**Background**

A rental firm hires out cleaning equipment to offices, shops and small warehouses. It needs a compact commercial floor cleaning robot that sweeps, vacuums and scrubs in one pass. Hirers are untrained, units come back dirty and knocked, and each must be ready for the next hire within the day. It is a middle-priced product. The firm will take 1,500 a year.

**Goals**

- Scrub at least 500 m² an hour on open floor, and pick the dirty water up again.
- Sweep at least 100 mm beyond one side of the body, along walls and shelves.
- Work for 1.5 hours at a mean 240 W from 24 V, and recharge within 2 hours.
- Carry at least 4 L of clean water, 3 L of dirty water and 0.5 L of dry dirt. Hirers empty and fill it by hand, without tools.
- Let depot staff change filters and other wear parts with hand tools, with the body left closed.

**Constraints**

- Without bristles, at most 450 x 450 mm in plan and 450 mm high. At most 30 kg empty.
- Fully loaded, climb a 1 in 12 ramp, and stay put on it when stopped or without power. Staff must still be able to push a dead unit away.
- Cross door strips and mats 5 mm high.
- Stop from working speed before a drop of 50 mm or more.
- A stop control cuts every drive, even if one switching contact has failed.
- Withstand a hand leaning on the top with 300 N.
- Work indoors on wet floors with mild detergent, and survive spills on top.
- Mate with the firm's dock: two sprung contacts on the centre line, 250 and 280 mm above the floor, supplying 10 A, and an infrared beacon at 85 mm.

---

## What the brief asks in numbers

Scrubbing 500 m²/h at 0.5 m/s needs a path of 278 mm. A 310 mm roller gives 0.31 × 0.5 × 3600 = 558 m²/h. At 50 mL a minute, 90 minutes use 4.5 L of water.

The heavy case is 27.9 kg empty plus 8.5 kg of water in both tanks. On the ramp, 36.4 kg pulls back with 36.4 × 9.81 × 0.083 = 30 N. When an inlet blocks, each fan pulls 15 kPa, so the dirty tank's lid carries 0.042 m² × 15 kPa = 630 N.

## Fitting three cleaning stages under one small body

**Roller or discs.** Two 155 mm discs cover the same path. In line with their squeegees (25), drive wheels (108), vacuum head (69), castor circle (82) and two shell walls (6), they take 445 mm. That leaves 5 mm of the permitted 450 for all the gaps. A roller with its squeegees takes 86 mm instead of 180. I choose the roller and a 400 mm square body.

**Drive wheels beside or behind the roller.** Even a 450 mm body leaves only 70 mm on each side of the roller. A 40 mm wheel and a 3 mm shell leave 27, and the roller's drive needs 34. So the wheels go behind, and one castor goes in front. Three points always stand on the floor, so the wheels need no suspension.

**Tanks side by side or stacked.** Stacked, each tank would span the whole body, and the suction on the dirty one's lid would double to about 1,260 N. The tanks stand side by side and slide out to the rear.

The levels follow: base plate at 68 to 71 mm, dust box and fans above it, deck at 141, tanks from 148 to 284, electronics tray at 290, cover at 364, and lidar to 387.

## Reaching the wall without snagging

Each side brush reaches 112 mm from its spindle. On an arm tucked in, it reaches 73 mm past the body. A fixed brush that reached 100 mm from there would need a radius of 139 mm, and its tufts would run into the castor's circle at about 121. Moving the fixed spindle outward instead leaves the rigid hub outside the body in every doorway.

So the right arm swings through 42 degrees and reaches 110 mm; the left one is fixed. A spring holds the right arm out against a stop, and the motor only pushes it in. A wall at the side therefore folds it without loading the gears. A post met head-on drives it onto the stop, so it is out only along walls, at 0.15 m/s. The spindle is sized for 350 N at its foot: 350 × 12 mm / 20.9 mm³ = 200 MPa. Annealed 303 may yield at 190, so it must be cold-drawn bar.

## Wet and dry air kept apart

One fan for both paths would lose its suction through whichever path is more open. Two fans are independent.

Dry dirt rises through a chimney into the dust box. The air then passes mesh, foam and 0.1 m² of pleats, at 0.05 m/s for 5 L/s. Dirty water collects between two squeegees and rises into the recovery tank, where a float shuts off the air when the tank is full. Eight 0.4 mm jets spread the clean water over the roller.

Both heads float on 8 mm posts in ball bushings. An eccentric of 8 mm throw lifts the scrub head by 11 mm and lets it fall 5 mm into dips.

## Torque on each axis

Friction of tufts and lips is taken as 0.4.

| Axis | Needs | Gets |
|---|---|---|
| Drive wheel | (30 N ramp + 13 N drag) × 0.054 / 2 = 1.2 N·m | 2 rated, 5 peak |
| Wheel brake | 30 × 0.054 / 2 = 0.8 N·m | 3 |
| Scrub roller | 14 N × 0.4 × 0.024 = 0.13 N·m | 0.9 at 300 rpm |
| Vacuum roller | 11 N × 0.4 × 0.025 = 0.11 N·m | 0.16 at 1,000 rpm |
| Head lift | 21 N × 0.008 = 0.17 N·m | 0.45 |
| Arm, driven fully in | 14 N spring × 0.022 = 0.3 N·m | 1.0 |
| Side brush | to be tested | 0.2 at 150 rpm |

Hub motors need no gearbox or chain in the wet. Two 698 bearings carry each roller's overhung belt pulley.

## Making 1,500 a year

| Pieces | Material | Process and what it asks |
|---|---|---|
| Base plate 3 mm; deck, tray, uprights, frames 2 mm | steel DC01 | Laser and bend, no tooling; coated or zinc plated |
| Shells, hatch, tanks, lids | ABS | Injection moulding; 0.6° draft, so the body's sides lean in from the middle seam |
| Top cover, fascia | PC-ABS | Injection moulding |
| Dust box | PC | Injection moulding; clear, so the fill shows |
| Head housings, axle saddles | aluminium 6063-T6 | Extruded; one section forms arch, water gallery and squeegee slots |
| Drive cases, end blocks, arm lids | PBT-GF30 | Moulded, then bored; the bearing seats do not swell in the wet |
| Brush arms, swing collar | PA6-GF30 | Injection moulding |
| Latches, idlers, glides | acetal | Moulded; glides sawn |
| Gears on shafts | sintered steel | Pressed with a D bore |
| Squeegees, vacuum lip | rubber EPDM | Moulded |
| Foam seals and gaskets | foam | Die cut |

Thermoformed shells would save on tools, but could not carry the screw tabs and lugs in one piece.

Motors, fans, pump, battery, castor, brushes, filter, bearings, sensors, wheel driver and computer are bought.

## Stopping, holding and being pushed

Two relays in series feed all the drives, and each coil hangs on its own contact of the stop button. One welded relay still leaves the other to open. Spring-applied brakes then hold the wheels. A latching lever behind the hatch lifts them by cable, with or without power, and its switch keeps the drives dead.

Stopping at 2.5 m/s² takes 0.5² / 5 = 50 mm, plus 18 mm for delay. On a wet floor with half that grip it takes 100 + 18 = 118 mm. The front drop sensors stand 32 mm high and 44 mm ahead of the castor's foot. Tilted 50 degrees from the vertical, they would see only 82 mm ahead of it. So they are tilted 68 degrees, look out through notches in the skirt, and see 44 + 32 × 2.48 = 123 mm ahead; whether a wet floor returns enough light at so flat an angle is to be tested. The rear sensors see only 54 mm ahead of the wheels, so the controller limits reversing to 0.3 m/s: on the wet floor that takes 0.3² / 2.5 = 36 mm, plus 11 mm for delay. At an edge 10 degrees aslant, the tyre, 78 mm further out, has only 54 − 14 = 40 mm, so these sensors must move outward or reversing slow to 0.2 m/s.

## Cables and hoses

The looms drop in front of the splash wall, away from the tanks, and grommets line the round holes that they pass. Leads to the heads and the arm have free lengths that follow their travel. The top cover's leads have enough slack to lift it before they are unplugged. A 6 mm hose runs from the tank's coupling through the pump to the scrub head.

## Building and servicing

The base plate comes first, with wheels, arms, castor and scrub head. Then come the sensors, lift, fans, dust rail and vacuum head. Uprights and deck follow, then battery, tray and electronics. The shells slide on from front and rear, and the cover closes the top. Tanks, dust box, hatch and brushes go in last.

In service, the hatch pulls off its magnets and the dust box slides out. With the end blocks unscrewed, rollers and squeegees draw out to the right. A bonded vacuum lip could not be changed by hand, so a stainless strip clamps it, with five screws from below.

## Check against the brief

| Target | Verdict |
|---|---|
| 500 m²/h | 558 on open floor without overlap and turns, which the route must keep to a tenth; only 167 with the arm out; water pick-up to be tested |
| 100 mm past one side | Met, 110 |
| 1.5 h at 240 W | A run draws 360 Wh / 24 V = 15 Ah. A pack of 15 Ah would be enough only when new; to last until it has aged to 80%, it has 15 / 0.8 = 19 Ah, from 28 cells of 21 x 70 mm in a case of 76 x 180 x 130 mm; to be tested |
| Recharge in 2 h | After a run 15 Ah / 10 A = 1.5 h plus taper, to be tested; from flat 1.9 h plus taper, so likely missed: may a flat pack take longer? |
| 4 L clean, 3 L dirty | Met: about 4.9 and 3.5 |
| 0.5 L dry dirt | About 0.65 L in the dirt chamber. A chimney 26 mm high would leave only 0.36 of it below its rim; at 37 mm it leaves 0.36 × 37 / 26 = 0.51 L. Whether coarse dirt, and the air on its way to the filter, still pass the 10 mm left under the lid is to be tested |
| Emptying by hand | Met: finger latches free the tanks, with 4.9 kg of water at most, and the dust box slides out |
| Wear parts, body closed | Met for brushes, squeegees, vacuum lip and filters; missed for scrub belt, pump, battery and drive wheels, whose leads need a plug under the base plate; access to the vacuum belt, past the left brush's arm, is to be tried. Two hatches on the left have to be worked out: a low one onto the belt, across the shells' seam, and a higher one onto the pump, whose screws face forward; may the top cover come off for the battery? |
| 450 x 450 x 450 mm | Met without the bumper, which may add 46: 404 long, 414 wide over the swung-out hub, 387 high |
| 30 kg | 27.9 as drawn, 4.2 of it the battery, which leaves 2.1 for the bumper and the hatches on the left; to be weighed |
| Ramp, holding, pushing | Motor and brake torque met; grip on a wet ramp to be tested; pushing takes 13 N, or 43 N up the ramp, plus the hubs' own drag, to be measured |
| 5 mm strips | Clearance met with the scrub head raised, 9.5 mm under the vacuum head; the climb is to be tested |
| 50 mm drop | Stops in 68 mm, and in 118 on a wet floor with half the grip, against the 123 seen; to be tested, above all on the wet floor. Braking in 50 mm takes 91 N and shifts about 54 N from the drive wheels to the castor, with the centre of mass taken 160 mm up. With half the weight on the castor, that needs a friction of about 0.7, and the stop in 118 mm about 0.3; if tests find less on the wet floor, it needs tyres with more grip or a lower speed. In reverse, an edge aslant on a wet floor is missed until the rear sensors move outward or the speed falls to 0.2 m/s |
| Stop with one failed contact | Met |
| 300 N on top | Posts under the cover pass it to the tray; to be tested, above all on the lidar, which has no post of its own |
| Water and spills | To be tested |
| Dock | Met as drawn: contacts 17 mm high at 250 and 280.5, receiver at 85; to be tested with the contacts on the bumper |
| Middle price, next hire within the day | Not shown: parts and tools have to be priced, and the depot's work timed |

Some weak spots stay open:

- If the castor carries half the weight, it needs about 134 N to climb a 5 mm strip from rest, which is more than the tyres may grip. Strips must be taken rolling until a larger castor wheel, or more weight on the drive wheels, is worked out.
- The dirty tank is smaller than the clean one, and relies on some water staying on the floor or drying: 1 L of a run's 4.5, to be tested. The controller must stop the pump when the level sensor finds the tank full.
- With the arm out, its brush ends about 4 mm short of the vacuum roller's path, and must throw the dirt across. If it fails to in tests, it needs longer tufts.

The gravest: there is no bumper switch; the robot relies on its sensors. Anyone they miss is struck by 36.4 kg, so a sprung bumper across the front must stop the wheels, and carry the charging contacts, or it would meet the dock before they do; stopping takes 68 mm or more, over the 46 mm of length to spare, so the force left at the end of its travel is to be tested. Its guides, springs and switches have to be worked out, and it must leave the front drop sensors their view. The model below has neither the bumper, nor the two hatches on the left, nor the plugs for the drive wheels' leads; they must be in it before release.

design.py (build123d, millimetres) builds the pieces and their assembly, and ends with product, the parts list, where each made piece names the folder of its shop programs. Its other words: bodies: what moves as one, the first standing still; joins: how the copies of a body hold; joints: a tree, each at 0 in the pose drawn; stops: copies that meet at the end of a range; couples: gears, screws, belts and cables; followers: pushed along until they touch; rolls: how it runs on the floor; springs: their two ends; cables: drawn only; order: each copy with the way it comes from, and how far; show: about six seconds of the product at work; along: threaded on before the wire is fixed; carries: the load of its use; yearly: how many are made in a year; spec: the ratings, loads, sizes and flows of such a product; drives: what moves each axis; tools: tool points with their payload. Part 1 of 5:

FILE: design.py
"""Commercial floor cleaning robot: sweeps, vacuums and scrubs. +x is forward, +y the robot's left, the floor is z = 0."""
from functools import cache
from math import acos, atan2, copysign, cos, degrees, hypot, radians, sin, sqrt, tan

from build123d import *


SIDES = (1, -1)  # left, right
DRAFT = 0.6  # on moulded walls
SHUT_OFF = 4  # where one half of a mould shuts on the other
COVE, RIB_COVE = 1.25, 0.8  # inside corners of mouldings: between walls, and at the roots of ribs and bosses
SEAM = 0.6  # between neighbouring covers
CLEAR = {2.2: 2.5, 2.9: 3.3, 3: 3.4, 4: 4.5, 5: 5.5, 6: 6.4}  # clearance hole for each screw
TAP_DRILL = {3: 2.5, 4: 3.3, 5: 4.2, 6: 5}
PILOT = {2.2: 1.75, 2.9: 2.3}  # pilot hole for each thread-forming screw
BOSS = 6  # round a 2.9 mm thread-forming screw

# Body
HALF, CORNER, WALL, THIN = 200, 85, 3, 2.5
SKIRT_Z, NOTCH_Z, SHELL_Z, BAND_Z, TOP_Z, BEVEL = 24, 51.5, 337, 344.5, 364, 13.5
SKIRT_END, NOTCH_START, CHIN_FOOT, CHIN_ROOT = 100, 130, 110, 143
LAP, LIP, BLEND = 3, 1.3, 1
SONAR_Z, SONAR_D, SONAR_BEZEL, SONAR_HOLE = 314, 18, 31, 23
CONTACT_Z, CONTACT_L, CONTACT_H, CONTACT_T, CONTACT_STUD, TERMINAL_L = (250, 280.5), 53, 17, 2, 15, 7.5
CHIN_Z, CHIN_TOP, CHIN_BOTTOM, CHIN_T = (31, 51.5), 127, 99, 1.5
FASCIA_Y, FASCIA_Z, FASCIA_R, DIP_Z, DIP_Y = 178, (81, 218), 11, 65.5, (56, 76)
FASCIA_SEAT, SHELL_LUG_W, SHELL_LUG_TIP, FASCIA_SCREWS = 187, 15, 5, [(s * 100, z) for s in SIDES for z in (88, 211)]
PANEL_Y, PANEL_Z, PANEL_R, PANE = 87.5, (104.5, 205), 9, 2
CAMERA_Z, CAMERA_X, CAMERA_L, CAMERA_H, CAMERA_SEAT, CAMERA_EAR = 177, 186, 92, 25, 181, 57
FUNNEL_Y, FUNNEL_H = 64.5, 20.5
OVAL_Z, OVAL_L, OVAL_H, OVAL_EAR = 85, 42, 21, 28
POCKET_AT, POCKET_TURN, POCKET_W, POCKET_DEPTH = (190, 144), 21.5, 53, 7
POCKETS = ((109, 43), (186.5, 46))  # height over the floor, height of the mouth
WINDOW_W, WINDOW_H, WINDOW_SHIFT, RANGER_EAR, RANGER_PITCH = 35, 36.5, 4.5, 107, 9
GRILLE_Y, GRILLE_Z, GRILLE_R, FIELD_R = 39, 99, 35.7, 42.5
GRILLE_FIRST, GRILLE_PITCH, GRILLE_SLOT = 10, 4.8, 2.3
HATCH_X, HATCH_Z, HATCH_R = (-95, NOTCH_START), 128, 12
HATCH_MAGNETS, HATCH_SEAT, HATCH_TAB, HATCH_REST_Z = ((-60, 82), (21, 57)), -189, 16, 29
BEZEL_X, BEZEL_Z, DOOR_X, DOOR_MAGNET = 47.5, 296, -109, (-58, 316)
DOOR_FEET, DOOR_FOOT = [(x, z) for x in (-106, -51) for z in (302, 330)], (1.5, 6)  # ribs that stand the door's corners on the tray's flange
MOUTH_X, MOUTH_Z, THROAT_X, THROAT_Z, MOUTH_DEPTH = 40, (304, 331), 35, (316, 330.5), 15
BEZEL_SLOTS, BEZEL_SCREWS = (322.3, 327.5), [(s * 43, 311) for s in SIDES]
SPEAKER_AT, SPEAKER_SLANT, SPEAKER_SLOTS, SPEAKER_SLOT = (86.5, 312.7), -50.5, ((-12, 19), (0, 39), (12, 19)), 3.5
LIGHT_X, LIGHT_Z, LIGHT_W = 72, 353.5, 14.4
LIDAR_TOP, LIDAR_COLLAR, LIDAR_SEAT, LIDAR_EAR = 387, 37.5, 352, 25
LIDAR_PLINTH, LIDAR_GROOVE = (48, 1.5), 40.7  # the plinth sheds spills; under it lies an O-ring 37 x 2
STOP_X, STOP_TOP, STOP_CAP, STOP_TRAVEL = -131, 379.5, 28, 3
PILLARS, PILLAR_H = [(a * 172, b * 120) for a in SIDES for b in SIDES], 50  # they hold the shells and the cover
COVER_POSTS = [(STOP_X + a * 13, b * 18) for a in SIDES for b in SIDES] + [(50.5, 38)]  # they take a blow on the button, or a leaning hand, to the tray
LOW_TABS, TAB_W = {1: (181, 104), -1: (-181, 86)}, 22  # the shells' screws under the base plate
LIGHT_BOARD, LIGHT_BOARD_Y, LIGHT_BOARD_Z, LIGHT_HOLES = (150, 22), 183.5, 339, [(s * 60, -5) for s in SIDES]

# Tanks
TANK_Z, TANK_END, TANK_R = (148, 284), -105.5, 8
GRIP_Y, GRIP_Z, SHELF_Z = (20.5, 102), 173, 165
TUB_X, TUB_Y, TUB_RIM, TUB_CORNER = (-194.5, 55), (2, 175), 279, 60
LATCH_BACK, LATCH_LIFT, LATCH_FOOT, HOOK_H = -178, 7.5, (153, 186), 6
NICHE_X, NICHE_Z = -162.5, LATCH_FOOT[1] + LATCH_LIFT
LATCH_MID, LATCH_HALF = sum(GRIP_Y) / 2, (GRIP_Y[1] - GRIP_Y[0]) / 2 - SEAM
LATCH_POSTS, SPRING_POST, TOOTH_Z, TOOTH_W = [(-170.5, LATCH_MID + s * 25) for s in SIDES], (-169.5, LATCH_MID), 140, 24
GRAB_X, GRAB_Y, GRAB_Z = 30, (58, 117), 165  # a hold for the second hand under each tank's nose
FILL_AT, FILL_D, VENT_AT = (-112, 43.5), 70, (-40, 110)
PLUG_GROOVE, PLUG_TAB = (64.4, -3.2, -7.2), 52  # an O-ring 64 x 3, squeezed by a tenth
SEAL_T, SEAL_GAP, SEAL_W, PEG_D = 2, 1.5, 8, 3  # the foam under the lids of recovery tank and dust box, and their pegs
TUB_WEBS, KEEPER_X, KEEPER_SCREWS = (-40, -88), (-68, -50, -26), (-60, -32)
RIB_X, RIB_Y, RIB_DEPTH, RIB_ROOT, RIB_TOP = range(-150, 19, 42), (-48, -110), 12, 3.6, 270  # inside the recovery tub's long walls and its nose
LID_LIP = (THIN + 0.3, 2.2, 6)  # all round inside the recovery tub's rim: inset, thickness, depth
PORTS, PORT_Y, PORT_D, STANDPIPE_Z = (-61, -97), -GRILLE_Y, 22, (266, 260)  # dirty water in, air out; 3.5 L stand at 248
FLOAT_X, FLOAT_D, FLOAT_Z, FLOAT_HOLES = -133, 25, (224, 258), (10, 18)  # the cage's floor and the ball's seat
VALVE_AT, VALVE_D, BAFFLE_Z = (150, 158), 12, 248

# Frame
SHEET, BASE_Z, DECK_Z, TRAY_Z = 2, (68, 71), (141, 143), (290, 292)
FLANGE, CLINCH = 18, {4: 5.4, 5: 6.4}  # hole for each self-clinching nut
UPRIGHTS, UPRIGHT_W, UPRIGHT_PITCH, FLANGE_HOLE = [(x, s * 92) for x in (-92, 128) for s in SIDES], 36, 10, 11
FRAME_L, FRAME_HOLES = 158, (-68, 0, 68)
FRAMES = [(-18, 177, 0), (-18, -177, 180), (-45, 0, 0)]  # side and middle frames: x, y, turn
SPLASH_X, SPLASH_Y, SPLASH_HOLES = 59, (156, 175), (-140, -50, 50, 140)
GLIDE_X, GLIDE_Y, GLIDE_HOLES, GLIDE_SINK, GLIDE_W, GLIDE_RAMP = (-178, 38), (-125, -11, 27, 125), (-150, 18), 7.4, 14, 60
LOOM_HOLES, LOOM_D, HOSE_HOLE, HOSE_WAY_D, GROMMET_LIP = [(92, s * 170) for s in SIDES], 32, (74, 130), 10, 1.5
TRAY_WAYS = [(92, 170), (92, -150)]
SIDE_WAYS, CLIFF_WAY, WHEEL_WAY, VAC_WAY, RELEASE_WAY, BASE_WAY_D = {1: (107, 140), -1: (103, -117)}, (160, 60), (-92, 58), (120, 27), (-85, 8), 14
BASE_WAYS = [VAC_WAY, RELEASE_WAY, *SIDE_WAYS.values(), *[(x, s * y) for x, y in (CLIFF_WAY, WHEEL_WAY) for s in SIDES]]
SERVICE_Y, SERVICE_X, SERVICE_Z = -182, 114, 334
SWITCH_AT, SOCKET_AT = (-93, 306), (-93, 324)
BATTERY_X, BATTERY_Y, BATTERY_H, STRAP_X, STRAP_HOLES = (63, 139), 90, 130, (76, 108), [(x, s * 104) for x in (84, 100) for s in SIDES]
BUFFER, FENCE_Y, FENCE_Z, PAD_T, PAD_GAP = 3, 45, 205, 6, 4  # the pack stands on rubber buffers between the splash wall and a fence bent up from the deck
BATTERY_STOPS = [(s * 30, FENCE_Z - 10) for s in SIDES]
PUMP_AT, PUMP_EAR, LEVELS, LEVEL_EAR, VALVE_EAR, SPEAKER_EAR = (140, 235), 23, ((108, 182), (-135, 240)), 17, 15, 19
TANK_STOPS = [(s * 88, 272) for s in SIDES]

# Wheels
WHEEL_X, WHEEL_D, WHEEL_Y, WHEEL_W, RIM_D = -132, 108, 108, 40, 86
AXLE_D, AXLE_FLATS, AXLE_Y, SADDLE_Y, SADDLE_W, CAP_T = 12, 10, 70, (73, 104), 40, 3
SADDLE_HOLES = [(a * 13, b * 9) for a in SIDES for b in SIDES]
CASTOR_X, CASTOR_D, CASTOR_W, CASTOR_TRAIL, CASTOR_HOLES = 152, 50, 20, 16, [(a * 19, b * 19) for a in SIDES for b in SIDES]
# Behind the hatch, a lever lifts both wheel brakes by Bowden cables, with or without power. Pulled, it latches and keeps the hatch from shutting.
RELEASE_AT, RELEASE_EAR, RELEASE_PIVOT, RELEASE_L, RELEASE_BACK, RELEASE_TURN = (-27, -170), 15, 11, 45, 22, 90
BOWDEN_D, BOWDEN_R, BOWDEN_Z, AXLE_LEADS = 4, 20, 94, 2.3  # the motor's lead enters the axle so far over its middle, the Bowden cable so far under it
# Drop sensors
CLIFFS = {"left side": (42, 172, -90), "right side": (34, -168, 0), "left rear": (-186, 50, -90), "right rear": (-186, -50, 90)}  # these look straight down: x, y, turn
CLIFF_HEAD, CLIFF_HOLES = (18, 8, 7), (14, 23)
# The front pair looks out through notches in the skirt, at floor 123 ahead of the castor. From 0.5 m/s the robot stops in 68, on a wet floor in 118.
NOSE_AT, NOSE_TILT, NOSE_LEG, NOSE_FOOT, NOSE_W = (180.3, 44, 31.7), 68, 186.5, 177, 20
NOSE_VIEW = (11, 29)  # half the width of each notch, and its top

# Scrub and vacuum heads
SCRUB_AT, SCRUB_D, SCRUB_L, SCRUB_Y, SCRUB_X, SCRUB_Z, SCRUB_END = (-21.5, 24), 48, 310, (-175, 162), (-75, 11), (8, 53), -185
SCRUB_SCREWS, SCRUB_BELT, SCRUB_SLANT = ((-69.5, 27), (-44.5, 46.5), (6.5, 13)), 70.4, 87  # belt 201-3M
SUCTION_X, CHANNEL_Z, BEAD_Z, BEAD_D, CHEEK_T = (-72, -50), 15, 20, 4, 1.5
BLADES = ((-70.8, 2.5, 35), (-51.7, 2, 45))  # rear and front squeegee: x of its slot, thickness, and how far its lip trails
DRIP_AT, DRIP_D, JETS, FEED_Y = (2, 46), 6, range(-140, 141, 40), 125
GUIDE_X, GUIDE_Y, GUIDE_D, GUIDE_EAR, GUIDE_BUSH = -46, 115, 8, 12, (15, 45, 5)  # LMH8LUU: across, long, flange
# The head's 21 N sink it 1.5 into tufts and lips, and the roller takes two thirds of them; the rest of its drop is for wear and dips.
HEAD_DROP = 5
GUIDE_L = BASE_Z[1] + GUIDE_BUSH[1] + HEAD_DROP - SCRUB_Z[1]
CAM_AT, CAM_D, CAM_THROW, CAM_FACE, CAM_BEARING = (-16, 92), 26, 8, -4, 24.5
HEAD_LIFT, CAM_SHAFT = 2 * CAM_THROW - HEAD_DROP, 25
HOME_AT, HOME_EAR, HOME_MAGNET_Z = (-64, 12), 10, 70  # a Hall switch finds a magnet on the yoke when the head is up
CAM_TURN = degrees(acos(1 - HEAD_DROP / CAM_THROW))  # from its lowest, as drawn
YOKE_Y, YOKE_X, YOKE_SCREWS, PIPE_D, PIPE_TOP, SLEEVE_L, SLEEVE_EAR = (1, 23), (-53, -39, -6), (6.5, 17.5), 20, 128, 21, 19
# The vacuum head floats on two guides like the scrub head's, and its 11 N sink its tufts 2 into the floor. Nothing rigid on it is then lower than 9.5, for door strips and mats.
VAC_AT, VAC_D, VAC_L, VAC_Y, VAC_X, VAC_Z, VAC_TOP, VAC_END, VAC_END_Z = (62, 25), 54, 165, (-96, 96), (31, 93), (16, 18), 57.5, -149, 11
VAC_SCREWS, VAC_BELT, VAC_SLANT, VAC_FOOT = ((35.5, 44), (88.5, 44)), 61.4, 14, 3.5  # belt 183-3M
VAC_GUIDES, HANGER_T, HANGER_Z, HANGER_EDGE = ((107, 2), (107, -48)), 3, 42, 8
VAC_OUTLET, OUTLET_D, OUTLET_Z, OUTLET_WAY = (62, -20), 25, (54.5, 73), 27  # the head's pipe slides in a foam ring under the base plate
RAMP_X, RAMP_T = (35, 46), 2  # the rear lip leads up from where the tufts leave the floor
GUARD_Y, GUARD_X, GUARD_Z, GUARD_D, GUARD_R = 28, (30.5, 93.5), 11.5, 3, 4.5
LIP_SCREWS, LIP_TAP, LIP_STRIP_T = [(GUARD_X[0], y) for y in range(-86, 87, 43)], (6, 7.5), 1.5
CASE_DEPTH, CASE_R, SEAT_DEPTH, ROLLER_GAP, MOTOR_PCD, COVER_T = 20, (15.5, 21), 11, 13, 28, 1
SEAT_D, BEARING_W, SPINDLE_SEAT = 15.95, 5, 12.96  # 688 and 686 bearings
STUB_SEAT, STUB_BEARING_W, STUB_BOSS, STUB_WAY = 18.95, 6, 25, 16.5  # two 698 bearings take the pull of each overhung belt
SCRUB_MOTOR_L, VAC_MOTOR_L = 94, 56  # 36 mm geared motors
PULLEYS, BELT_SET = (22.2, 14.5), 0.4  # HTD 3M, 24 and 16 teeth; the motor shifts so far either way to tension its belt

# Dust box and fans
BOX_X, BOX_Y, BOX_Z, BOX_WALL, BOX_PORT = (7.5, 92), (-182, 116), (76, 123.5), 2, 19
LID_Z, RUNNERS, CHIMNEY_TOP, PEG_PITCH = BOX_Z[1] + SEAL_GAP, (24, 87), 115, 30
# The air leaves the chimney away from the filter, drops its grit, and passes mesh, foam and pleats from front to rear: 0.1 m2 of medium, 0.05 m/s at 5 L/s.
FILTER_X, FILTER_Y, FILTER_Z, PLEATS, PREFILTER_T, FILTER_SEAL_X, BULKHEAD_Y = (19, 59), (10.5, 110.5), (81, 118.5), 40, 9, 23, 6
RAIL_T, RAIL_X, RAIL_SCREWS = 1.5, (2.7, 93.7), ((14.5, -150), (14.5, 80))
RAIL_KEY = (sum(BOX_X) - RUNNERS[0], -174)  # this screw's head stops a runner of a box that is offered the wrong way round
FAN_Z, FAN_D, FAN_L, FAN_WALL, FAN_EAR, FAN_FEET, DUCT_D = 104, 55, 55, -126, 26, (-60, -12, 12, 60), 22
CAN_L = FAN_L + 11.5

# Side brushes
PIVOT_X, PIVOT_Y, ARM_Z, ARM_R, ARM_OUT, ARM_IN = 120, 166, (40, 51), (15.3, 12), -37, -5
GEAR_M, GEAR_Z, GEAR_AT = 0.8, 22, (42.7, 48.3)
GEAR_HUB = (7.2, ARM_Z[0] + 2.15, ARM_Z[1] - 2.25)  # across, from, to
GEAR_WEB = (12.4, 1.6)  # the recess in each face of an idler: across, deep
SPINDLE_BEARING = (6, 13, 5)  # 686: bore, across, wide
GEAR_STEP = GEAR_M * GEAR_Z
ARM_L = 3 * GEAR_STEP
ARM_SCREWS = [(GEAR_STEP * k, s * y) for k, y in ((0.5, 11.4), (2.5, 9.7)) for s in SIDES]
TUBE_D, TUBE_TOP, TUBE_FLOOR, LOCK_Z, LOCK_HOLE, LOCK_LUG, BUSH_D, BUSH_EAR = 29.6, 88, 52.5, 84.5, 3.1, 19.5, 35, 24
DOG_W, DOG_Z = 6, 82  # two slots in the tube's top take the collar's dogs
SWING_TEETH, SWING_Z, SWING_TURN, SWING_FACE = (46, 18), (74.5, 80.5), 45, 86  # module 1
# A spring holds the right arm out, with its collar's finger on a stop; a lug on the swing gear only pushes it in. So a wall folds it away.
# A post met head-on turns it onto the stop: the arm is out only along a wall, at 0.15 m/s, and its spindle bears twice that blow.
FINGER_TURN, FINGER_L, FINGER_W, FINGER_T, STOP_SPACER = 132, 27, 8, 4.4, (7, 9)
LUG_L = 6
SWING_LUG = (BUSH_D / 2 + 1.2, -(FINGER_W + LUG_L) / 2)  # along the finger, and beside it
ARM_POST, ARM_ANCHOR, ARM_SPRING_Z, ARM_SPRING, POST_D = (22, 156), (128, -102), 93, (7.5, 0.8), 4  # radius and angle on the collar; x and y on the base plate
SMALL_D, SMALL_L, SMALL_PITCH = 25, 57, 8.5  # 25 mm gearmotor
HUB_D, HUB_Z, BRUSH_R, TUFT_D, TUFTS = 32, (21.3, 36.4), 112, 3.6, 16

# Electronics on the tray
BOARD_T, BOARD_Z, STANDOFF_D = 1.6, 298, 4.2
POWER_AT, POWER_BOARD, CONTROL_AT, CONTROL_BOARD = (-5, 82), (100, 140), (-5, -76), (100, 150)
DRIVER_AT, DRIVER_SIZE, COMPUTER_AT, COMPUTER_SIZE = (-110, 88), (92, 130), (-110, -82), (80, 110)
MOTORS = ("right brush", "swing", "lift", "vacuum", "scrub", "pump", "left brush")
LASERS = ("wall", "right high", "right low", "left low", "left high")
SENSORS = ("right side", "right cliff", "right rear", "left rear", "left cliff", "left side", "right level", "left level", "dock", "lift top", "front sonar", "rear sonar")
POWER_PLUGS = {"charge": (36, -54), "battery": (36, -28), "control": (38, 52), "right fan": (39, -6), "left fan": (39, 14), "wheels": (36, 32),
               "link": (-34, -56), "switch": (-40, -42), "stop": (-40, -26), "release": (-40, -12), "computer": (-40, 54)}
CONTROL_PLUGS = {**{name: (42, 18 * k - 56) for k, name in enumerate(MOTORS)}, **{name: (-40, 7 * k - 57) for k, name in enumerate(LASERS + SENSORS)},
                 "supply": (26, 67), "link": (6, 68), "wheels": (-10, 68.5), "computer": (-24, 68), "left light": (-24, 60), "right light": (-22, -68)}
LIGHT_PLUG = (-27, -6)
DRIVER_PLUGS = {"control": (36, -30), "right wheel": (36, 4), "left wheel": (36, 22), "power": (36, 40)}
COMPUTER_PLUGS = {name: (32, 33 - 13 * k) for k, name in enumerate(("control", "power", "lidar", "camera", "speaker"))}
UNIT_H, BATTERY_PLUG = 27, (124, 72)


# ---- Sketches and features. A sketch is drawn in (x, y), (y, z) or (x, z) for a feature along z, x or y.

def outline(*corners):
    """A polygon; a corner (u, v, r) is rounded."""
    with BuildSketch() as sketch:
        Polygon(*[c[:2] for c in corners], align=None)
        for u, v, r in (c for c in corners if len(c) > 2 and c[2]):
            fillet(sketch.vertices().sort_by_distance((u, v, 0))[0], r)
    return sketch.face()


def rect(u0, u1, v0, v1, r=0):
    with BuildSketch() as sketch, Locations(((u0 + u1) / 2, (v0 + v1) / 2)):
        RectangleRounded(abs(u1 - u0), abs(v1 - v0), r) if r else Rectangle(abs(u1 - u0), abs(v1 - v0))
    return sketch.face()


def disc(u, v, d):
    return Pos(u, v) * Face(Wire.make_circle(d / 2))


def oval(u, v, length, width, turn=0):
    with BuildSketch() as sketch, Locations((u, v)):
        SlotOverall(length, width, rotation=turn)
    return sketch.face()


def polar(r, angle, about=(0, 0)):
    return about[0] + r * cos(radians(angle)), about[1] + r * sin(radians(angle))


def link(p, rp, q, rq):
    """Two circles and the tangents between them."""
    way, lean = degrees(atan2(q[1] - p[1], q[0] - p[0])), degrees(acos((rp - rq) / hypot(q[0] - p[0], q[1] - p[1])))
    with BuildSketch() as sketch:
        with BuildLine():
            a = ThreePointArc(polar(rp, way + lean, p), polar(-rp, way, p), polar(rp, way - lean, p))
            b = ThreePointArc(polar(rq, way - lean, q), polar(rq, way, q), polar(rq, way + lean, q))
            Line(a @ 1, b @ 0)
            Line(b @ 1, a @ 0)
        make_face()
    return sketch.face()


def d_bore(d, flat):
    """A circle with a flat on its +u side, so far from the centre."""
    return (disc(0, 0, d) - rect(flat, d, -d, d)).face()


def spur(module, teeth, backlash=0.14):
    """A 20 degree involute gear with a tooth on +u."""
    pitch = module * teeth / 2
    base, root, tip = pitch * cos(radians(20)), pitch - 1.25 * module, pitch + module
    involute = lambda r: degrees(tan(acos(base / r)) - acos(base / r))
    half = lambda r: 90 / teeth - degrees(backlash / 4 / pitch) + involute(pitch) - involute(max(r, base))
    start, edges = max(root, base), []
    for a in (360 * k / teeth for k in range(teeth)):
        for s in SIDES:
            edges.append(Edge.make_three_point_arc(*[polar(r, a + s * half(r)) for r in (start, pitch, tip)]))
            if root < start:
                edges.append(Edge.make_line(polar(root, a + s * half(start)), polar(start, a + s * half(start))))
        edges.append(Edge.make_line(polar(tip, a - half(tip)), polar(tip, a + half(tip))))
        edges.append(Edge.make_line(polar(root, a + half(start)), polar(root, a + 360 / teeth - half(start))))
    return Face(Wire(edges))


def prism(sketch, axis, start, end, draft=0):
    """The sketch extruded along an axis from start to end; with draft it narrows toward the end."""
    plane, way = {"x": (Plane.YZ, 1), "y": (Plane.XZ, -1), "z": (Plane.XY, 1)}[axis]
    with BuildPart() as part:
        extrude(sketch if sketch.normal_at().Z > 0 else -sketch, abs(end - start), taper=draft)
    solid = part.solid() if (end - start) * way > 0 else part.solid().mirror(Plane.XY)
    return plane.offset(way * start).location * solid


def pad(sketches, axis, start, end, draft=0, mode=Mode.ADD):
    add([prism(s, axis, start, end, draft) for s in (sketches if isinstance(sketches, list) else [sketches])], mode=mode)


def pocket(sketches, axis, start, end, draft=0):
    pad(sketches, axis, start, end, draft, Mode.SUBTRACT)


def trim(sketch, axis, start, end, draft=0):
    pad(sketch, axis, start, end, draft, Mode.INTERSECT)


def holes(places, d, axis, start, end, draft=0):
    pocket([disc(u, v, d) for u, v in places], axis, start, end, draft)


def sharp_edges(part, inside=True):
    """The edges at which two faces meet in a sharp inside, or outside, corner."""
    normals = {}
    for face in part.faces():
        for edge in face.edges():
            normals.setdefault(edge, []).append(face.normal_at(edge @ 0.5))
    return ShapeList(edge for edge, (a, *b) in normals.items() if b and a.get_angle(b[0]) > 30 and (a.cross(b[0]).dot(edge % 0.5) < 0) == inside)


def dished(sketch, axis, start, end, draft, r):
    """A prism whose edges at its end are rounded."""
    solid = prism(sketch, axis, start, end, draft)
    return solid.fillet(r, solid.edges().filter_by_position(getattr(Axis, axis.upper()), end - 0.01, end + 0.01))


def screw_bosses(places, axis, root, tip, floor=None):
    """Bosses for thread-forming screws, cored down to the wall or to a floor."""
    pad([disc(u, v, BOSS + 2 * abs(tip - root) * tan(radians(DRAFT))) for u, v in places], axis, root, tip, DRAFT)
    holes(places, PILOT[2.9], axis, tip, floor or root, 0.55)


def turned(*profile, mode=Mode.ADD):
    """Revolves (radius, z) corners about z."""
    revolve(Plane.XZ * outline(*profile), Axis.Z, mode=mode)


def flare(*sections):
    """A ruled loft through placed sketches."""
    return Solid.make_loft([s.outer_wire() for s in sections], ruled=True)


def side_view(sheet, *path):
    """The side view of a bent sheet: a strip along the corners of its middle line, with an inside radius of one thickness."""
    points = [Vector(p) for p in path]
    across = [Vector(), *[Vector(0, 0, sheet / 2).cross((b - a).normalized()) for a, b in zip(points, points[1:])], Vector()]
    def face(side):
        for p, before, after in zip(points, across, across[1:]):
            turn, q = side * before.cross(after).Z, p + (before + after) * side / (1 + before.dot(after) / (sheet / 2) ** 2)
            yield q.X, q.Y, 0 if turn == 0 else sheet if turn > 0 else 2 * sheet
    return outline(*face(1), *reversed(list(face(-1))))


def moved(places, u, v, turn=0):
    """A hole pattern, turned and set down at (u, v)."""
    return [polar(hypot(a, b), degrees(atan2(b, a)) + turn, (u, v)) for a, b in places]


def corners(size, inset=5):
    return [(a * (size[0] / 2 - inset), b * (size[1] / 2 - inset)) for a in SIDES for b in SIDES]


def facing(point, way):
    """The place of a screw or other round piece whose +z points that way."""
    return Plane(point, z_dir=way).location


UP, DOWN, FORE, AFT, LEFT, RIGHT = (0, 0, 1), (0, 0, -1), (1, 0, 0), (-1, 0, 0), (0, 1, 0), (0, -1, 0)


# ---- The skin

@cache
def plan(inset=0):
    """The body from above. Its sides lean in from the middle seam, as the shells are drawn forward and aft."""
    half = HALF - inset
    end, r = half * (1 - tan(radians(DRAFT))), CORNER - inset
    return outline((0, -half), (half, -end, r), (half, end, r), (0, half), (-half, end, r), (-half, -end, r))


@cache
def skin(wall, low=SKIRT_Z, high=SHELL_Z - SEAM / 2):
    return prism((plan() - plan(wall)).face(), "z", low, high)


def fascia_outline(grow=0):
    y, low, high, dip, r = FASCIA_Y + grow, FASCIA_Z[0] - grow, FASCIA_Z[1] + grow, DIP_Z - grow, FASCIA_R + grow
    right = [(DIP_Y[0] + grow / 3, dip, 9), (DIP_Y[1] + grow / 3, low, 9), (y, low, r), (y, high, r)]
    return outline(*right, *[(-u, v, k) for u, v, k in reversed(right)])


def chin_outline(grow=0):
    right = [(CHIN_BOTTOM + grow / 3, CHIN_Z[0] - grow, 8), (CHIN_TOP + 3 * grow, CHIN_Z[1] + grow, 3 + grow)]
    return outline(*right, *[(-u, v, k) for u, v, k in reversed(right)])


def hatch_outline(grow=0):
    return rect(HATCH_X[0] - grow, HATCH_X[1] + grow, 0, HATCH_Z + grow, HATCH_R + grow)


def tank_opening(grow=0):
    """It widens toward the rear, for the mould."""
    middle, half = sum(TANK_Z) / 2, (TANK_Z[1] - TANK_Z[0]) / 2 + grow
    wide, narrow = (half + (TANK_END / 2 - HALF / 2 - x) * tan(radians(0.55)) for x in (-HALF - 20, TANK_END))
    return outline((-HALF - 20, middle - wide), (TANK_END + grow, middle - narrow, TANK_R + grow), (TANK_END + grow, middle + narrow, TANK_R + grow), (-HALF - 20, middle + wide))


@cache
def rim_reliefs():
    """Behind a thin, level lip, the shells' upper and lower rims have draft.."""
    deep = 0.3 + HALF * tan(radians(DRAFT))
    wedges = [outline((-HALF, z + way * 0.3), (0, z + way * deep), (HALF, z + way * 0.3), (HALF, z - way * 50), (-HALF, z - way * 50)) for z, way in ((SKIRT_Z, 1), (SHELL_Z - SEAM / 2, -1))]
    return [prism(wedge, "y", s * (HALF - CORNER), s * HALF) & prism(plan(LIP), "z", -TOP_Z, 2 * TOP_Z) for wedge in wedges for s in SIDES]


def side_notch():
    return outline((SKIRT_END - 20, SKIRT_Z - 1), (HALF + 5, SKIRT_Z - 1), (HALF + 5, NOTCH_Z), (NOTCH_START, NOTCH_Z), (SKIRT_END, SKIRT_Z, 8), (SKIRT_END - 20, SKIRT_Z))


def speaker_slots():
    return [oval(*polar(off, SPEAKER_SLANT + 90, SPEAKER_AT), length + SPEAKER_SLOT, SPEAKER_SLOT, SPEAKER_SLANT) for off, length in SPEAKER_SLOTS]


def rooted(solid):
    """A tab or rib on a shell's inner face, with a cove round its root."""
    box = solid.bounding_box()
    patch = prism((plan(WALL / 2) - plan(WALL)).face(), "z", box.min.Z - 2, box.max.Z + 2) & prism(rect(box.min.X - 2, box.max.X + 2, box.min.Y - 2, box.max.Y + 2), "z", 0, TOP_Z)
    joined = (solid & prism(plan(WALL / 2), "z", 0, TOP_Z)) + patch
    return joined.fillet(COVE, sharp_edges(joined))


def shell_tabs(way):
    """Forked tabs with ramps at their tips, which slide over the tray and under the base plate."""
    for (x, y), seat, up in (((way * PILLARS[0][0], PILLARS[0][1]), TRAY_Z[1], 1), (LOW_TABS[way], BASE_Z[0], -1)):
        low, root, tip = min(seat, seat + up * WALL), WALL + (HALF - abs(x)) * tan(radians(DRAFT)), x - way * 11
        ramp = prism(outline((tip, seat), (tip + way * 5.5, seat), (tip, seat + up * 1.5)), "y", -HALF, HALF)
        for s in SIDES:
            tab = rooted(prism(rect(s * y - TAB_W / 2, s * y + TAB_W / 2, seat, seat + up * root), "x", way * HALF, tip, DRAFT))
            tab += [prism(rect(s * y + k * 2, s * y + k * 4.4, seat, seat + up), "x", way * HALF, tip) for k in SIDES]  # level lands
            fork = prism(link((x, s * y), CLEAR[4] / 2, (x - way * 20, s * y), CLEAR[4] / 2 + 0.6), "z", low - 1, low + WALL + 1)
            add((tab & prism(plan(WALL / 2), "z", 0, TOP_Z)) - fork - ramp)


def make_front_shell():
    with BuildPart() as part:
        add(skin(WALL))
        trim(rect(SEAM / 2, HALF + 1, -HALF - 1, HALF + 1), "z", 0, TOP_Z)
        for s, low, high in ((1, SKIRT_Z, SHELL_Z - SEAM / 2), (-1, HATCH_Z + SEAM, BEZEL_Z - SEAM)):
            pad(rect(-LAP, 1, s * (HALF - WALL), s * (HALF - WALL / 2)), "z", low, high)  # tongue into the rear shell
            pocket(side_notch(), "y", s * (HALF - 30), s * (HALF + 1))
            pocket(outline((s * (CHIN_FOOT - 20), SKIRT_Z - 1), (s * HALF, SKIRT_Z - 1), (s * HALF, NOTCH_Z), (s * CHIN_ROOT, NOTCH_Z, 9),
                           (s * CHIN_FOOT, SKIRT_Z, 9), (s * (CHIN_FOOT - 20), SKIRT_Z)), "x", HALF - 35, HALF + 1)
        pocket([hatch_outline(SEAM), rect(-BEZEL_X, BEZEL_X + SEAM, BEZEL_Z - SEAM, TOP_Z, 2), *speaker_slots()], "y", -HALF - 1, -HALF + 10)
        pocket(fascia_outline(SEAM + 0.1), "x", HALF, HALF - 45, 0.55)
        add(rim_reliefs(), mode=Mode.SUBTRACT)
        pad([oval(0, z, CONTACT_L + 6, CONTACT_H + 6) for z in CONTACT_Z], "x", HALF - WALL, HALF - WALL - 1.5)
        pocket([oval(0, z, CONTACT_L + 0.4, CONTACT_H + 0.4) for z in CONTACT_Z], "x", HALF, HALF - CONTACT_T)
        holes([(s * CONTACT_STUD, z) for s in SIDES for z in CONTACT_Z], CLEAR[4], "x", HALF, HALF - 6)
        pocket(chin_outline(0.2), "x", HALF, HALF - CHIN_T)
        pocket([rect(s * NOSE_AT[1] - NOSE_VIEW[0], s * NOSE_AT[1] + NOSE_VIEW[0], SKIRT_Z - 10, NOSE_VIEW[1], 3) for s in SIDES], "x", HALF + 1, HALF - WALL - 1)  # the front drop sensors look out here
        holes([(0, SONAR_Z)], SONAR_HOLE + 0.2, "x", HALF, HALF - WALL)
        for y, z in FASCIA_SCREWS:  # lugs behind the fascia
            way = 1 if z > CAMERA_Z else -1
            edge = FASCIA_Z[way > 0] + way * (SEAM + 0.1)
            lug = prism(outline((HALF - WALL, edge), (FASCIA_SEAT, edge - way * 0.15, RIB_COVE), (FASCIA_SEAT, z - way * SHELL_LUG_TIP), (FASCIA_SEAT - THIN, z - way * SHELL_LUG_TIP),
                        (FASCIA_SEAT - THIN, edge + way * (THIN - 0.2)), (HALF - WALL, edge + way * THIN, COVE), (HALF - WALL, edge + way * 5), (HALF, edge + way * 5)), "y", y - SHELL_LUG_W / 2, y + SHELL_LUG_W / 2)
            add(lug & prism(rect(y - SHELL_LUG_W / 2, y + SHELL_LUG_W / 2, z - 20, z + 20), "x", HALF - WALL, FASCIA_SEAT - THIN, SHUT_OFF))
        holes(FASCIA_SCREWS, CLEAR[2.9], "x", FASCIA_SEAT, FASCIA_SEAT - THIN)
        shell_tabs(1)
    return part.part


def grille():
    """Six fans of six slots, like the leaves of an iris."""
    leaf = []
    for v in (GRILLE_FIRST + k * GRILLE_PITCH for k in range(6)):
        inner = (v - GRILLE_FIRST) * tan(radians(30)) - 1.5
        outer = max(sqrt(GRILLE_R ** 2 - v ** 2), inner + 3.2)
        leaf.append(oval((inner + outer) / 2, v, outer - inner, GRILLE_SLOT))
    return [Pos(s * GRILLE_Y, GRILLE_Z) * Rot(0, 0, 60 * k) * slot for s in SIDES for k in range(6) for slot in leaf]


def make_rear_shell():
    with BuildPart() as part:
        add(skin(WALL))
        trim(rect(-HALF - 1, -SEAM / 2, -HALF - 1, HALF + 1), "z", 0, TOP_Z)
        pocket([rect(-LAP - SEAM / 2, 0, s * (HALF - WALL - 1), s * (HALF - WALL / 2 + 0.1)) for s in SIDES], "z", 0, TOP_Z)  # rebate
        pocket(tank_opening(SEAM), "y", -HALF - 1, HALF + 1)
        add(rim_reliefs(), mode=Mode.SUBTRACT)
        pocket([hatch_outline(SEAM), rect(DOOR_X - SEAM, BEZEL_X, BEZEL_Z - SEAM, TOP_Z, 2)], "y", -HALF - 1, -HALF + 10)
        pocket(oval(0, GRILLE_Z, 2 * (GRILLE_Y + FIELD_R), 2 * FIELD_R), "x", -HALF, -HALF + 0.6, 60)
        pocket([*grille(), disc(0, SONAR_Z, SONAR_HOLE + 0.2)], "x", -HALF, -HALF + WALL)
        shell_tabs(-1)
        z, edge = HATCH_REST_Z, HATCH_X[0] - SEAM  # a rib ends in a tongue behind the hatch's lower rear corner
        add(rooted(prism(rect(-HALF, 9.5 - HALF, z - 1.7, z + 1.7), "x", edge - 55, edge + 1, DRAFT)) & prism(rect(-HALF, edge, -HALF, 0), "z", 0, TOP_Z))
        pad(rect(3.5 - HALF, 8.7 - HALF, z - 1.05, z + 1.05), "x", edge, edge + 7, DRAFT)
    return part.part


@cache
def cover_form(inset):
    """The cover as a solid, so far under its outer face: a band, a bevel and a flat top."""
    slope = degrees(atan2(BEVEL, TOP_Z - BAND_Z))
    knee = BAND_Z - inset * tan(radians(slope / 2))
    with BuildPart() as part:
        pad(plan(inset), "z", SHELL_Z + SEAM / 2, knee, 1)
        extrude(part.faces().sort_by(Axis.Z)[-1], TOP_Z - inset - knee, taper=slope)
        split(bisect_by=Plane.YZ)
        for z, r in ((knee, 7), (TOP_Z - inset, 4)):
            fillet(part.edges().filter_by_position(Axis.Z, z - 0.01, z + 0.01).filter_by_position(Axis.X, 1, HALF), r - inset)
        mirror(about=Plane.YZ)
    return part.part


def light_plane(side):
    rise = TOP_Z - BAND_Z
    return Plane((0, side * (HALF - 0.5 - (LIGHT_Z - BAND_Z) * BEVEL / rise), LIGHT_Z), x_dir=FORE, z_dir=(0, side * rise, BEVEL))


def light_outline(grow=0):
    return rect(-LIGHT_X - grow, LIGHT_X + grow, -LIGHT_W / 2 - grow, LIGHT_W / 2 + grow, 6.5 + grow)


def light_opening(side):
    return light_plane(side).location * prism(light_outline(0.04), "z", 1, -THIN - 0.5)


def light_screws():
    return [p for s in SIDES for p in moved(LIGHT_HOLES, 0, s * LIGHT_BOARD_Y, 90 - s * 90)]


def make_top_cover():
    ceiling, floor = TOP_Z - THIN, TRAY_Z[1] + WALL + PILLAR_H
    with BuildPart() as part:
        add(cover_form(0))
        add(cover_form(THIN), mode=Mode.SUBTRACT)
        pad([disc(x, y, 15) for x, y in PILLARS], "z", ceiling + 1, floor, 1)  # screw wells
        pocket([disc(x, y, 10.6) for x, y in PILLARS], "z", TOP_Z, floor + THIN, 1)
        holes(PILLARS, CLEAR[4], "z", floor, TOP_Z)
        ribs = [rect(a * (HALF - 14), a * (HALF - WALL - 0.2), b * 70 - 1, b * 70 + 1) for a in SIDES for b in SIDES]  # they locate the shells
        ribs += [rect(a * 100 - 1, a * 100 + 1, b * (HALF - 14), b * (HALF - WALL - 1.3)) for a in SIDES for b in SIDES]
        room = cover_form(THIN / 2) + prism(plan(THIN / 2), "z", SHELL_Z - 5, SHELL_Z + 1)
        add([prism(rib, "z", ceiling, SHELL_Z - 3, 0.5) & room for rib in ribs])
        screw_bosses([(0, s * LIDAR_EAR) for s in SIDES], "z", ceiling, LIDAR_SEAT)
        screw_bosses(light_screws(), "z", ceiling, LIGHT_BOARD_Z + BOARD_T)
        pad([Pos(x, y) * Rot(0, 0, turn) * rect(-4.3, 4.3, -1.2, 1.2) for x, y in COVER_POSTS for turn in (0, 90)], "z", ceiling, TRAY_Z[1] + 0.3, 0.52)
        pad(disc(0, 0, LIDAR_PLINTH[0]), "z", TOP_Z, TOP_Z + LIDAR_PLINTH[1], 45)
        holes([(0, 0)], LIDAR_COLLAR + 0.5, "z", ceiling, TOP_Z + LIDAR_PLINTH[1])
        holes([(0, 0)], LIDAR_GROOVE, "z", ceiling, TOP_Z)
        holes([(STOP_X, 0)], 22.3, "z", ceiling, TOP_Z)  # IEC 60947-5-1 panel hole
        add([light_opening(s) for s in SIDES], mode=Mode.SUBTRACT)
    return part.part


def make_light_strip():
    return flat(light_outline(), PANE)


def pocket_plane(side, z, depth=0):
    """The slanting plane of a corner pocket's mouth, or one so deep behind it."""
    turn = side * POCKET_TURN
    return Plane((POCKET_AT[0], side * POCKET_AT[1], z), x_dir=(*polar(1, turn + 90), 0), z_dir=(*polar(1, turn), 0)).offset(-depth)


def corner_pocket(side, z, height, wall=0):
    u, w, h, m, k = side * WINDOW_SHIFT, WINDOW_W / 2 + 0.2 + wall, WINDOW_H / 2 + 0.2 + wall, POCKET_W / 2 + wall * 1.3, height / 2 + wall
    return flare(pocket_plane(side, z, POCKET_DEPTH + wall) * rect(u - w, u + w, -h, h, 5 + wall), pocket_plane(side, z) * rect(-m, m, -k, k, 3 + wall),
                 Pos(9, 0, 0) * (pocket_plane(side, z) * rect(-m - 0.4, m + 0.4, -k - 0.4, k + 0.4, 3 + wall)))


def window_holes():
    return [prism(rect(s * (POCKET_AT[1] - 10), s * (POCKET_AT[1] + 14), z - 13, z + 13, 3), "x", HALF - 8, HALF - 32, 1) for s in SIDES for z, _ in POCKETS]


def funnel(wall=0):
    y, h = CAMERA_L / 2 + 0.3 + wall, CAMERA_H / 2 + 0.3 + wall
    return flare(Plane.YZ.offset(CAMERA_X) * rect(-y, y, CAMERA_Z - h, CAMERA_Z + h, h - 0.3),
                 Plane.YZ.offset(HALF) * rect(-FUNNEL_Y - wall, FUNNEL_Y + wall, CAMERA_Z - FUNNEL_H - wall, CAMERA_Z + FUNNEL_H + wall, 9 + wall))


def panel_outline(grow=0):
    rim = 1.5 - grow
    return (rect(-PANEL_Y - grow, PANEL_Y + grow, PANEL_Z[0] - grow, PANEL_Z[1] + grow, PANEL_R + grow)
            - rect(-FUNNEL_Y - rim, FUNNEL_Y + rim, CAMERA_Z - FUNNEL_H - rim, CAMERA_Z + FUNNEL_H + rim, 9 + rim)).face()


RANGER_SCREWS = [(s * RANGER_EAR, z + k * RANGER_PITCH) for s in SIDES for z, _ in POCKETS for k in SIDES]
OVAL_SCREWS, CAMERA_SCREWS = [(s * OVAL_EAR, OVAL_Z) for s in SIDES], [(s * CAMERA_EAR, CAMERA_Z) for s in SIDES]


def make_fascia():
    back, inside = HALF - THIN, prism(plan(1), "z", SKIRT_Z, SHELL_Z)
    with BuildPart() as part:
        add(skin(THIN))
        trim(fascia_outline(), "x", HALF + 1, HALF - 45)
        pad([rect(-PANEL_Y - THIN, PANEL_Y + THIN, PANEL_Z[0] - THIN, PANEL_Z[1] + THIN, PANEL_R + THIN), oval(0, OVAL_Z, OVAL_L + 5, OVAL_H + 5)], "x", back, back - PANE)
        add([funnel(THIN) & inside, *[corner_pocket(s, z, h, THIN) & inside for s in SIDES for z, h in POCKETS]])
        fillet(sharp_edges(part), COVE)
        screw_bosses(FASCIA_SCREWS + RANGER_SCREWS + OVAL_SCREWS, "x", back, FASCIA_SEAT)
        screw_bosses(CAMERA_SCREWS, "x", CAMERA_X + 8, CAMERA_SEAT, CAMERA_X + 4)
        add([funnel(), *[corner_pocket(s, z, h) for s in SIDES for z, h in POCKETS]], mode=Mode.SUBTRACT)
        pocket(rect(-PANEL_Y - 1.2, PANEL_Y + 1.2, PANEL_Z[0] - 1.2, PANEL_Z[1] + 1.2, PANEL_R + 1.2), "x", HALF, HALF - 0.8, 45)  # a bevelled seam round the panel
        pocket([panel_outline(0.4), oval(0, OVAL_Z, OVAL_L + 0.3, OVAL_H + 0.3)], "x", HALF, HALF - PANE)
        fillet(sharp_edges(part).filter_by_position(Axis.X, HALF - PANE - 0.01, HALF - PANE + 0.01).filter_by_position(Axis.Z, PANEL_Z[0] - 1, PANEL_Z[1] + 1), 0.35)
        pocket(oval(0, OVAL_Z, OVAL_L - 8, OVAL_H - 8), "x", HALF, back - PANE)
        add(window_holes(), mode=Mode.SUBTRACT)
    return part.part


def flat(sketch, thickness):
    with BuildPart() as part:
        extrude(sketch, thickness, dir=UP)
    return part.part


def make_camera_panel():
    return flat(Pos(0, -CAMERA_Z) * panel_outline(), PANE)


def make_square_window():
    return flat(rect(-WINDOW_W / 2, WINDOW_W / 2, -WINDOW_H / 2, WINDOW_H / 2, 5), PANE)


def make_oval_window():
    return flat(oval(0, 0, OVAL_L, OVAL_H), PANE)


def make_chin_pad():
    return flat(Pos(0, -CHIN_Z[0]) * chin_outline(), CHIN_T)


def make_charging_contact():
    return flat(oval(0, 0, CONTACT_L, CONTACT_H), CONTACT_T)


def make_sonar_bezel():
    bore, sleeve = SONAR_D / 2 + 0.05, SONAR_HOLE / 2
    with BuildPart() as part:
        turned((bore, 2), (SONAR_BEZEL / 2 - 2, 2), (SONAR_BEZEL / 2, 1), (SONAR_BEZEL / 2, 0), (sleeve, 0), (sleeve - 0.1, -8), (bore + 0.1, -8), (bore, -1))
    return part.part


def magnet_bosses(places, root, tip):
    pad([disc(x, z, 13.6) for x, z in places], "y", root, tip, DRAFT)
    holes(places, 10.1, "y", tip, tip - 3)
    pocket([disc(x, z, 8.6) for x, z in places], "y", tip - 3, root + 0.8, DRAFT)


def make_hatch():
    with BuildPart() as part:
        add(skin(THIN))
        trim(hatch_outline(), "y", -HALF - 1, -HALF + 10)
        pocket(side_notch(), "y", -HALF - 1, -HALF + 10)
        magnet_bosses(HATCH_MAGNETS, -HALF + THIN - 0.1, HATCH_SEAT)
        pad([rect(x - 1.4, x + 1.4, BASE_Z[1], BASE_Z[1] + 2.8) for x in (-20, 25, 92)], "y", -HALF + THIN - 0.1, HATCH_SEAT - 2)  # they rest on the base plate
        pad(rect(92 - 1.4, 92 + 1.4, *BASE_Z), "y", -HALF + THIN - 0.1, -HALF + 5.6)  # it bears on the plate's edge
        x = HATCH_MAGNETS[1][0]
        pad(rect(x - 0.9, x + 0.9, HATCH_REST_Z - 2, HATCH_REST_Z + 6), "y", -HALF + THIN - 0.1, HATCH_SEAT - 0.1, DRAFT)  # it backs the lower edge
    return part.part

def make_service_door():
    with BuildPart() as part:
        add(skin(THIN))
        trim(rect(DOOR_X, -BEZEL_X - SEAM, BEZEL_Z, TOP_Z, 1.5), "y", -HALF - 1, -HALF + 10)
        pocket(oval(-BEZEL_X, DOOR_MAGNET[1], 18, 8, 90), "y", -HALF - 1, -HALF + 10)  # for a finger nail
        magnet_bosses([DOOR_MAGNET], -HALF + THIN - 0.1, SERVICE_Y)
        t, h = DOOR_FOOT
        pad([rect(x - t / 2, x + t / 2, z - h / 2, z + h / 2) for x, z in DOOR_FEET], "y", -HALF + THIN - 0.1, SERVICE_Y - 0.1, 0.55)
    return part.part


def sensor_mouth(wall=0):
    front, back = Plane.XZ.offset(HALF), Plane.XZ.offset(HALF - MOUTH_DEPTH - wall)
    return flare(front * rect(-MOUTH_X - wall, MOUTH_X + wall, MOUTH_Z[0] - 1.3 * wall, MOUTH_Z[1] + wall, 2.5 + wall),
                 back * rect(-THROAT_X - 0.7 * wall, THROAT_X + 0.7 * wall, THROAT_Z[0] - 0.5 * wall, THROAT_Z[1] + wall, 2.5 + wall))


def make_side_bezel():
    with BuildPart() as part:
        pad(rect(-BEZEL_X, BEZEL_X, BEZEL_Z, SHELL_Z - SEAM / 2, 1.5), "y", -HALF, -HALF + THIN)
        chamfer(part.edges().group_by(Axis.Y)[0], 1)
        add(sensor_mouth(THIN))
        fillet(sharp_edges(part), COVE)
        screw_bosses(BEZEL_SCREWS, "y", -HALF + THIN, SERVICE_Y)
        add(sensor_mouth(), mode=Mode.SUBTRACT)
        fillet(sharp_edges(part).filter_by_position(Axis.Y, MOUTH_DEPTH - HALF - 0.1, MOUTH_DEPTH - HALF + 0.1), BLEND)
        fillet(part.faces().sort_by(Axis.Y)[0].inner_wires()[0].edges(), BLEND)
        pocket([oval(0, z, 35, 3.3) for z in BEZEL_SLOTS], "y", -HALF + MOUTH_DEPTH, SERVICE_Y)
    return part.part


# ---- Tanks. Each is drawn as the left one; the right one is its mirror image.

def sided(part, side):
    with BuildPart() as other:
        add(part)
        if side < 0:
            mirror(about=Plane.XZ, mode=Mode.REPLACE)
    return other.part


def tub_plan(inset=0):
    (x0, x1), (y0, y1) = TUB_X, TUB_Y
    return outline((x0 + inset, y0 + inset, max(7 - inset, 2)), (x1 - inset, y0 + inset, max(8 - inset, 2)), (x1 - inset, y1 - inset, max(8 - inset, 2)), (x0 + inset, y1 - inset, TUB_CORNER - inset))


def niche(wall=0):
    """The room for the latch under the tub."""
    return dished(rect(-HALF - 10, NICHE_X + wall, GRIP_Y[0] - 0.8 - wall, GRIP_Y[1] + 0.8 + wall, 2 + wall), "z", TANK_Z[0], NICHE_Z + wall, DRAFT, COVE + wall)


def grab(wall=0):
    return dished(rect(GRAB_X - wall, TUB_X[1] + 20, GRAB_Y[0] - wall, GRAB_Y[1] + wall, 4 + wall), "z", TANK_Z[0], GRAB_Z + wall, DRAFT, COVE + wall)


@cache
def tub_form(inset):
    """The tub as a solid, so far under its outer face. Its corners are rounded inside and out, so that the wall runs evenly through them."""
    with BuildPart() as part:
        pad(tub_plan(inset), "z", TUB_RIM, TANK_Z[0] + inset, DRAFT)
        add([niche(inset), grab(inset)], mode=Mode.SUBTRACT)
        fillet(sharp_edges(part, inside=False).filter_by_position(Axis.Z, 0, TUB_RIM - 1), COVE + THIN - inset)
    return part.part


@cache
def tub():
    front = TUB_X[1] - (TUB_RIM - TANK_Z[0]) * tan(radians(DRAFT))
    with BuildPart() as part:
        add(tub_form(0))
        add(tub_form(THIN), mode=Mode.SUBTRACT)
        pocket(outline((front - 3, TANK_Z[0]), (front + 3, TANK_Z[0]), (front + 3, TANK_Z[0] + 4.4)), "y", 0, HALF)  # it rides onto glides and gasket
        pad([disc(x, y, 7.8) for x, y in LATCH_POSTS], "z", NICHE_Z, LATCH_FOOT[0], 0.5)
        pad(disc(*SPRING_POST, 7.8), "z", NICHE_Z, SHELF_Z, 0.5)
        holes(LATCH_POSTS, PILOT[2.9], "z", LATCH_FOOT[0], LATCH_FOOT[0] + 12, 0.55)
        holes([*LATCH_POSTS, SPRING_POST], 4, "z", NICHE_Z + THIN, LATCH_FOOT[0] + 15, 1)
    return part.part


def make_clean_tub(drilled=True):
    with BuildPart() as part:
        add(tub())
        if drilled:
            holes([VALVE_AT], VALVE_D, "x", TUB_X[1], TUB_X[1] - 6)
    return part.part


def standpipe_d(z):
    return PORT_D + 4.4 - 2 * (z - TANK_Z[0] - 1) * tan(radians(DRAFT))


def tub_webs(half):
    """They carry floor and lid against 15 kPa of suction, and calm the water."""
    x, y = TUB_WEBS
    return [rect(x - half, x + half, y - 72, y + 72), rect(x - 100, GRAB_X - 1, y - half, y + half)]


def tub_ribs():
    """The webs, and ribs that carry the walls against the suction, from the floor up to the lid's lip."""
    half, reach, nose = RIB_ROOT / 2, THIN + 1 + RIB_DEPTH, TUB_X[1]
    ribs = [rect(x - half, x + half, -y + way * 2, -y - way * reach) for y, way in zip(TUB_Y, SIDES) for x in RIB_X if way > 0 or x > TUB_X[0] + TUB_CORNER]
    ribs += [rect(nose - reach, nose + 2, y - half, y + half) for y in RIB_Y]
    room = sided(tub_form(1), -1)
    return [prism(rib, "z", TANK_Z[0] + 1, top, 0.52) & room for group, top in ((tub_webs(1.9), TUB_RIM), (ribs, RIB_TOP)) for rib in group]


def make_recovery_tub():
    with BuildPart() as part:
        add(sided(tub(), -1))
        pad([disc(x, PORT_Y, PORT_D + 10) for x in PORTS], "z", TANK_Z[0], TANK_Z[0] - 0.5, 60)  # lands for the gasket
        for x, top in zip(PORTS, STANDPIPE_Z):
            pad(disc(x, PORT_Y, standpipe_d(TANK_Z[0] + 1)), "z", TANK_Z[0] + 1, top, DRAFT)
            pocket(disc(x, PORT_Y, PORT_D), "z", TANK_Z[0] - 0.5, top, DRAFT)
        add(tub_ribs())
        pocket(plan(), "z", TUB_RIM - SEAL_GAP, TUB_RIM)
        roots = sharp_edges(part).filter_by_position(Axis.X, NICHE_X, HALF).filter_by_position(Axis.Z, TANK_Z[0] + 1, RIB_TOP - 1)
        fillet(roots, RIB_COVE)
    return part.part


def make_clean_lid():
    top, neck, (x, y) = TUB_RIM + THIN, TUB_RIM - 8, FILL_AT
    dimple = lambda wall: rect(x + PLUG_TAB - 9 - wall, x + PLUG_TAB + 16 + wall, y - 11 - wall, y + 11 + wall, 4 + wall)
    with BuildPart() as part:
        pad(tub_plan(), "z", TUB_RIM, top)
        add([prism(disc(x, y, FILL_D + 4), "z", TUB_RIM, neck, 1), dished(dimple(THIN), "z", TUB_RIM, neck, 1, COVE + THIN)])
        fillet(sharp_edges(part), COVE)
        pad((tub_plan(THIN + 0.2) - tub_plan(THIN + 1.7)).face(), "z", TUB_RIM, TUB_RIM - 3)  # locates it for welding
        pocket(disc(x, y, FILL_D), "z", top, neck, 1)
        add(dished(dimple(0), "z", top, neck + THIN, 1, COVE), mode=Mode.SUBTRACT)  # a finger gets under the plug's tab
        holes([VENT_AT], 2, "z", top, TUB_RIM, 1)  # air follows the water that the pump draws
    return part.part
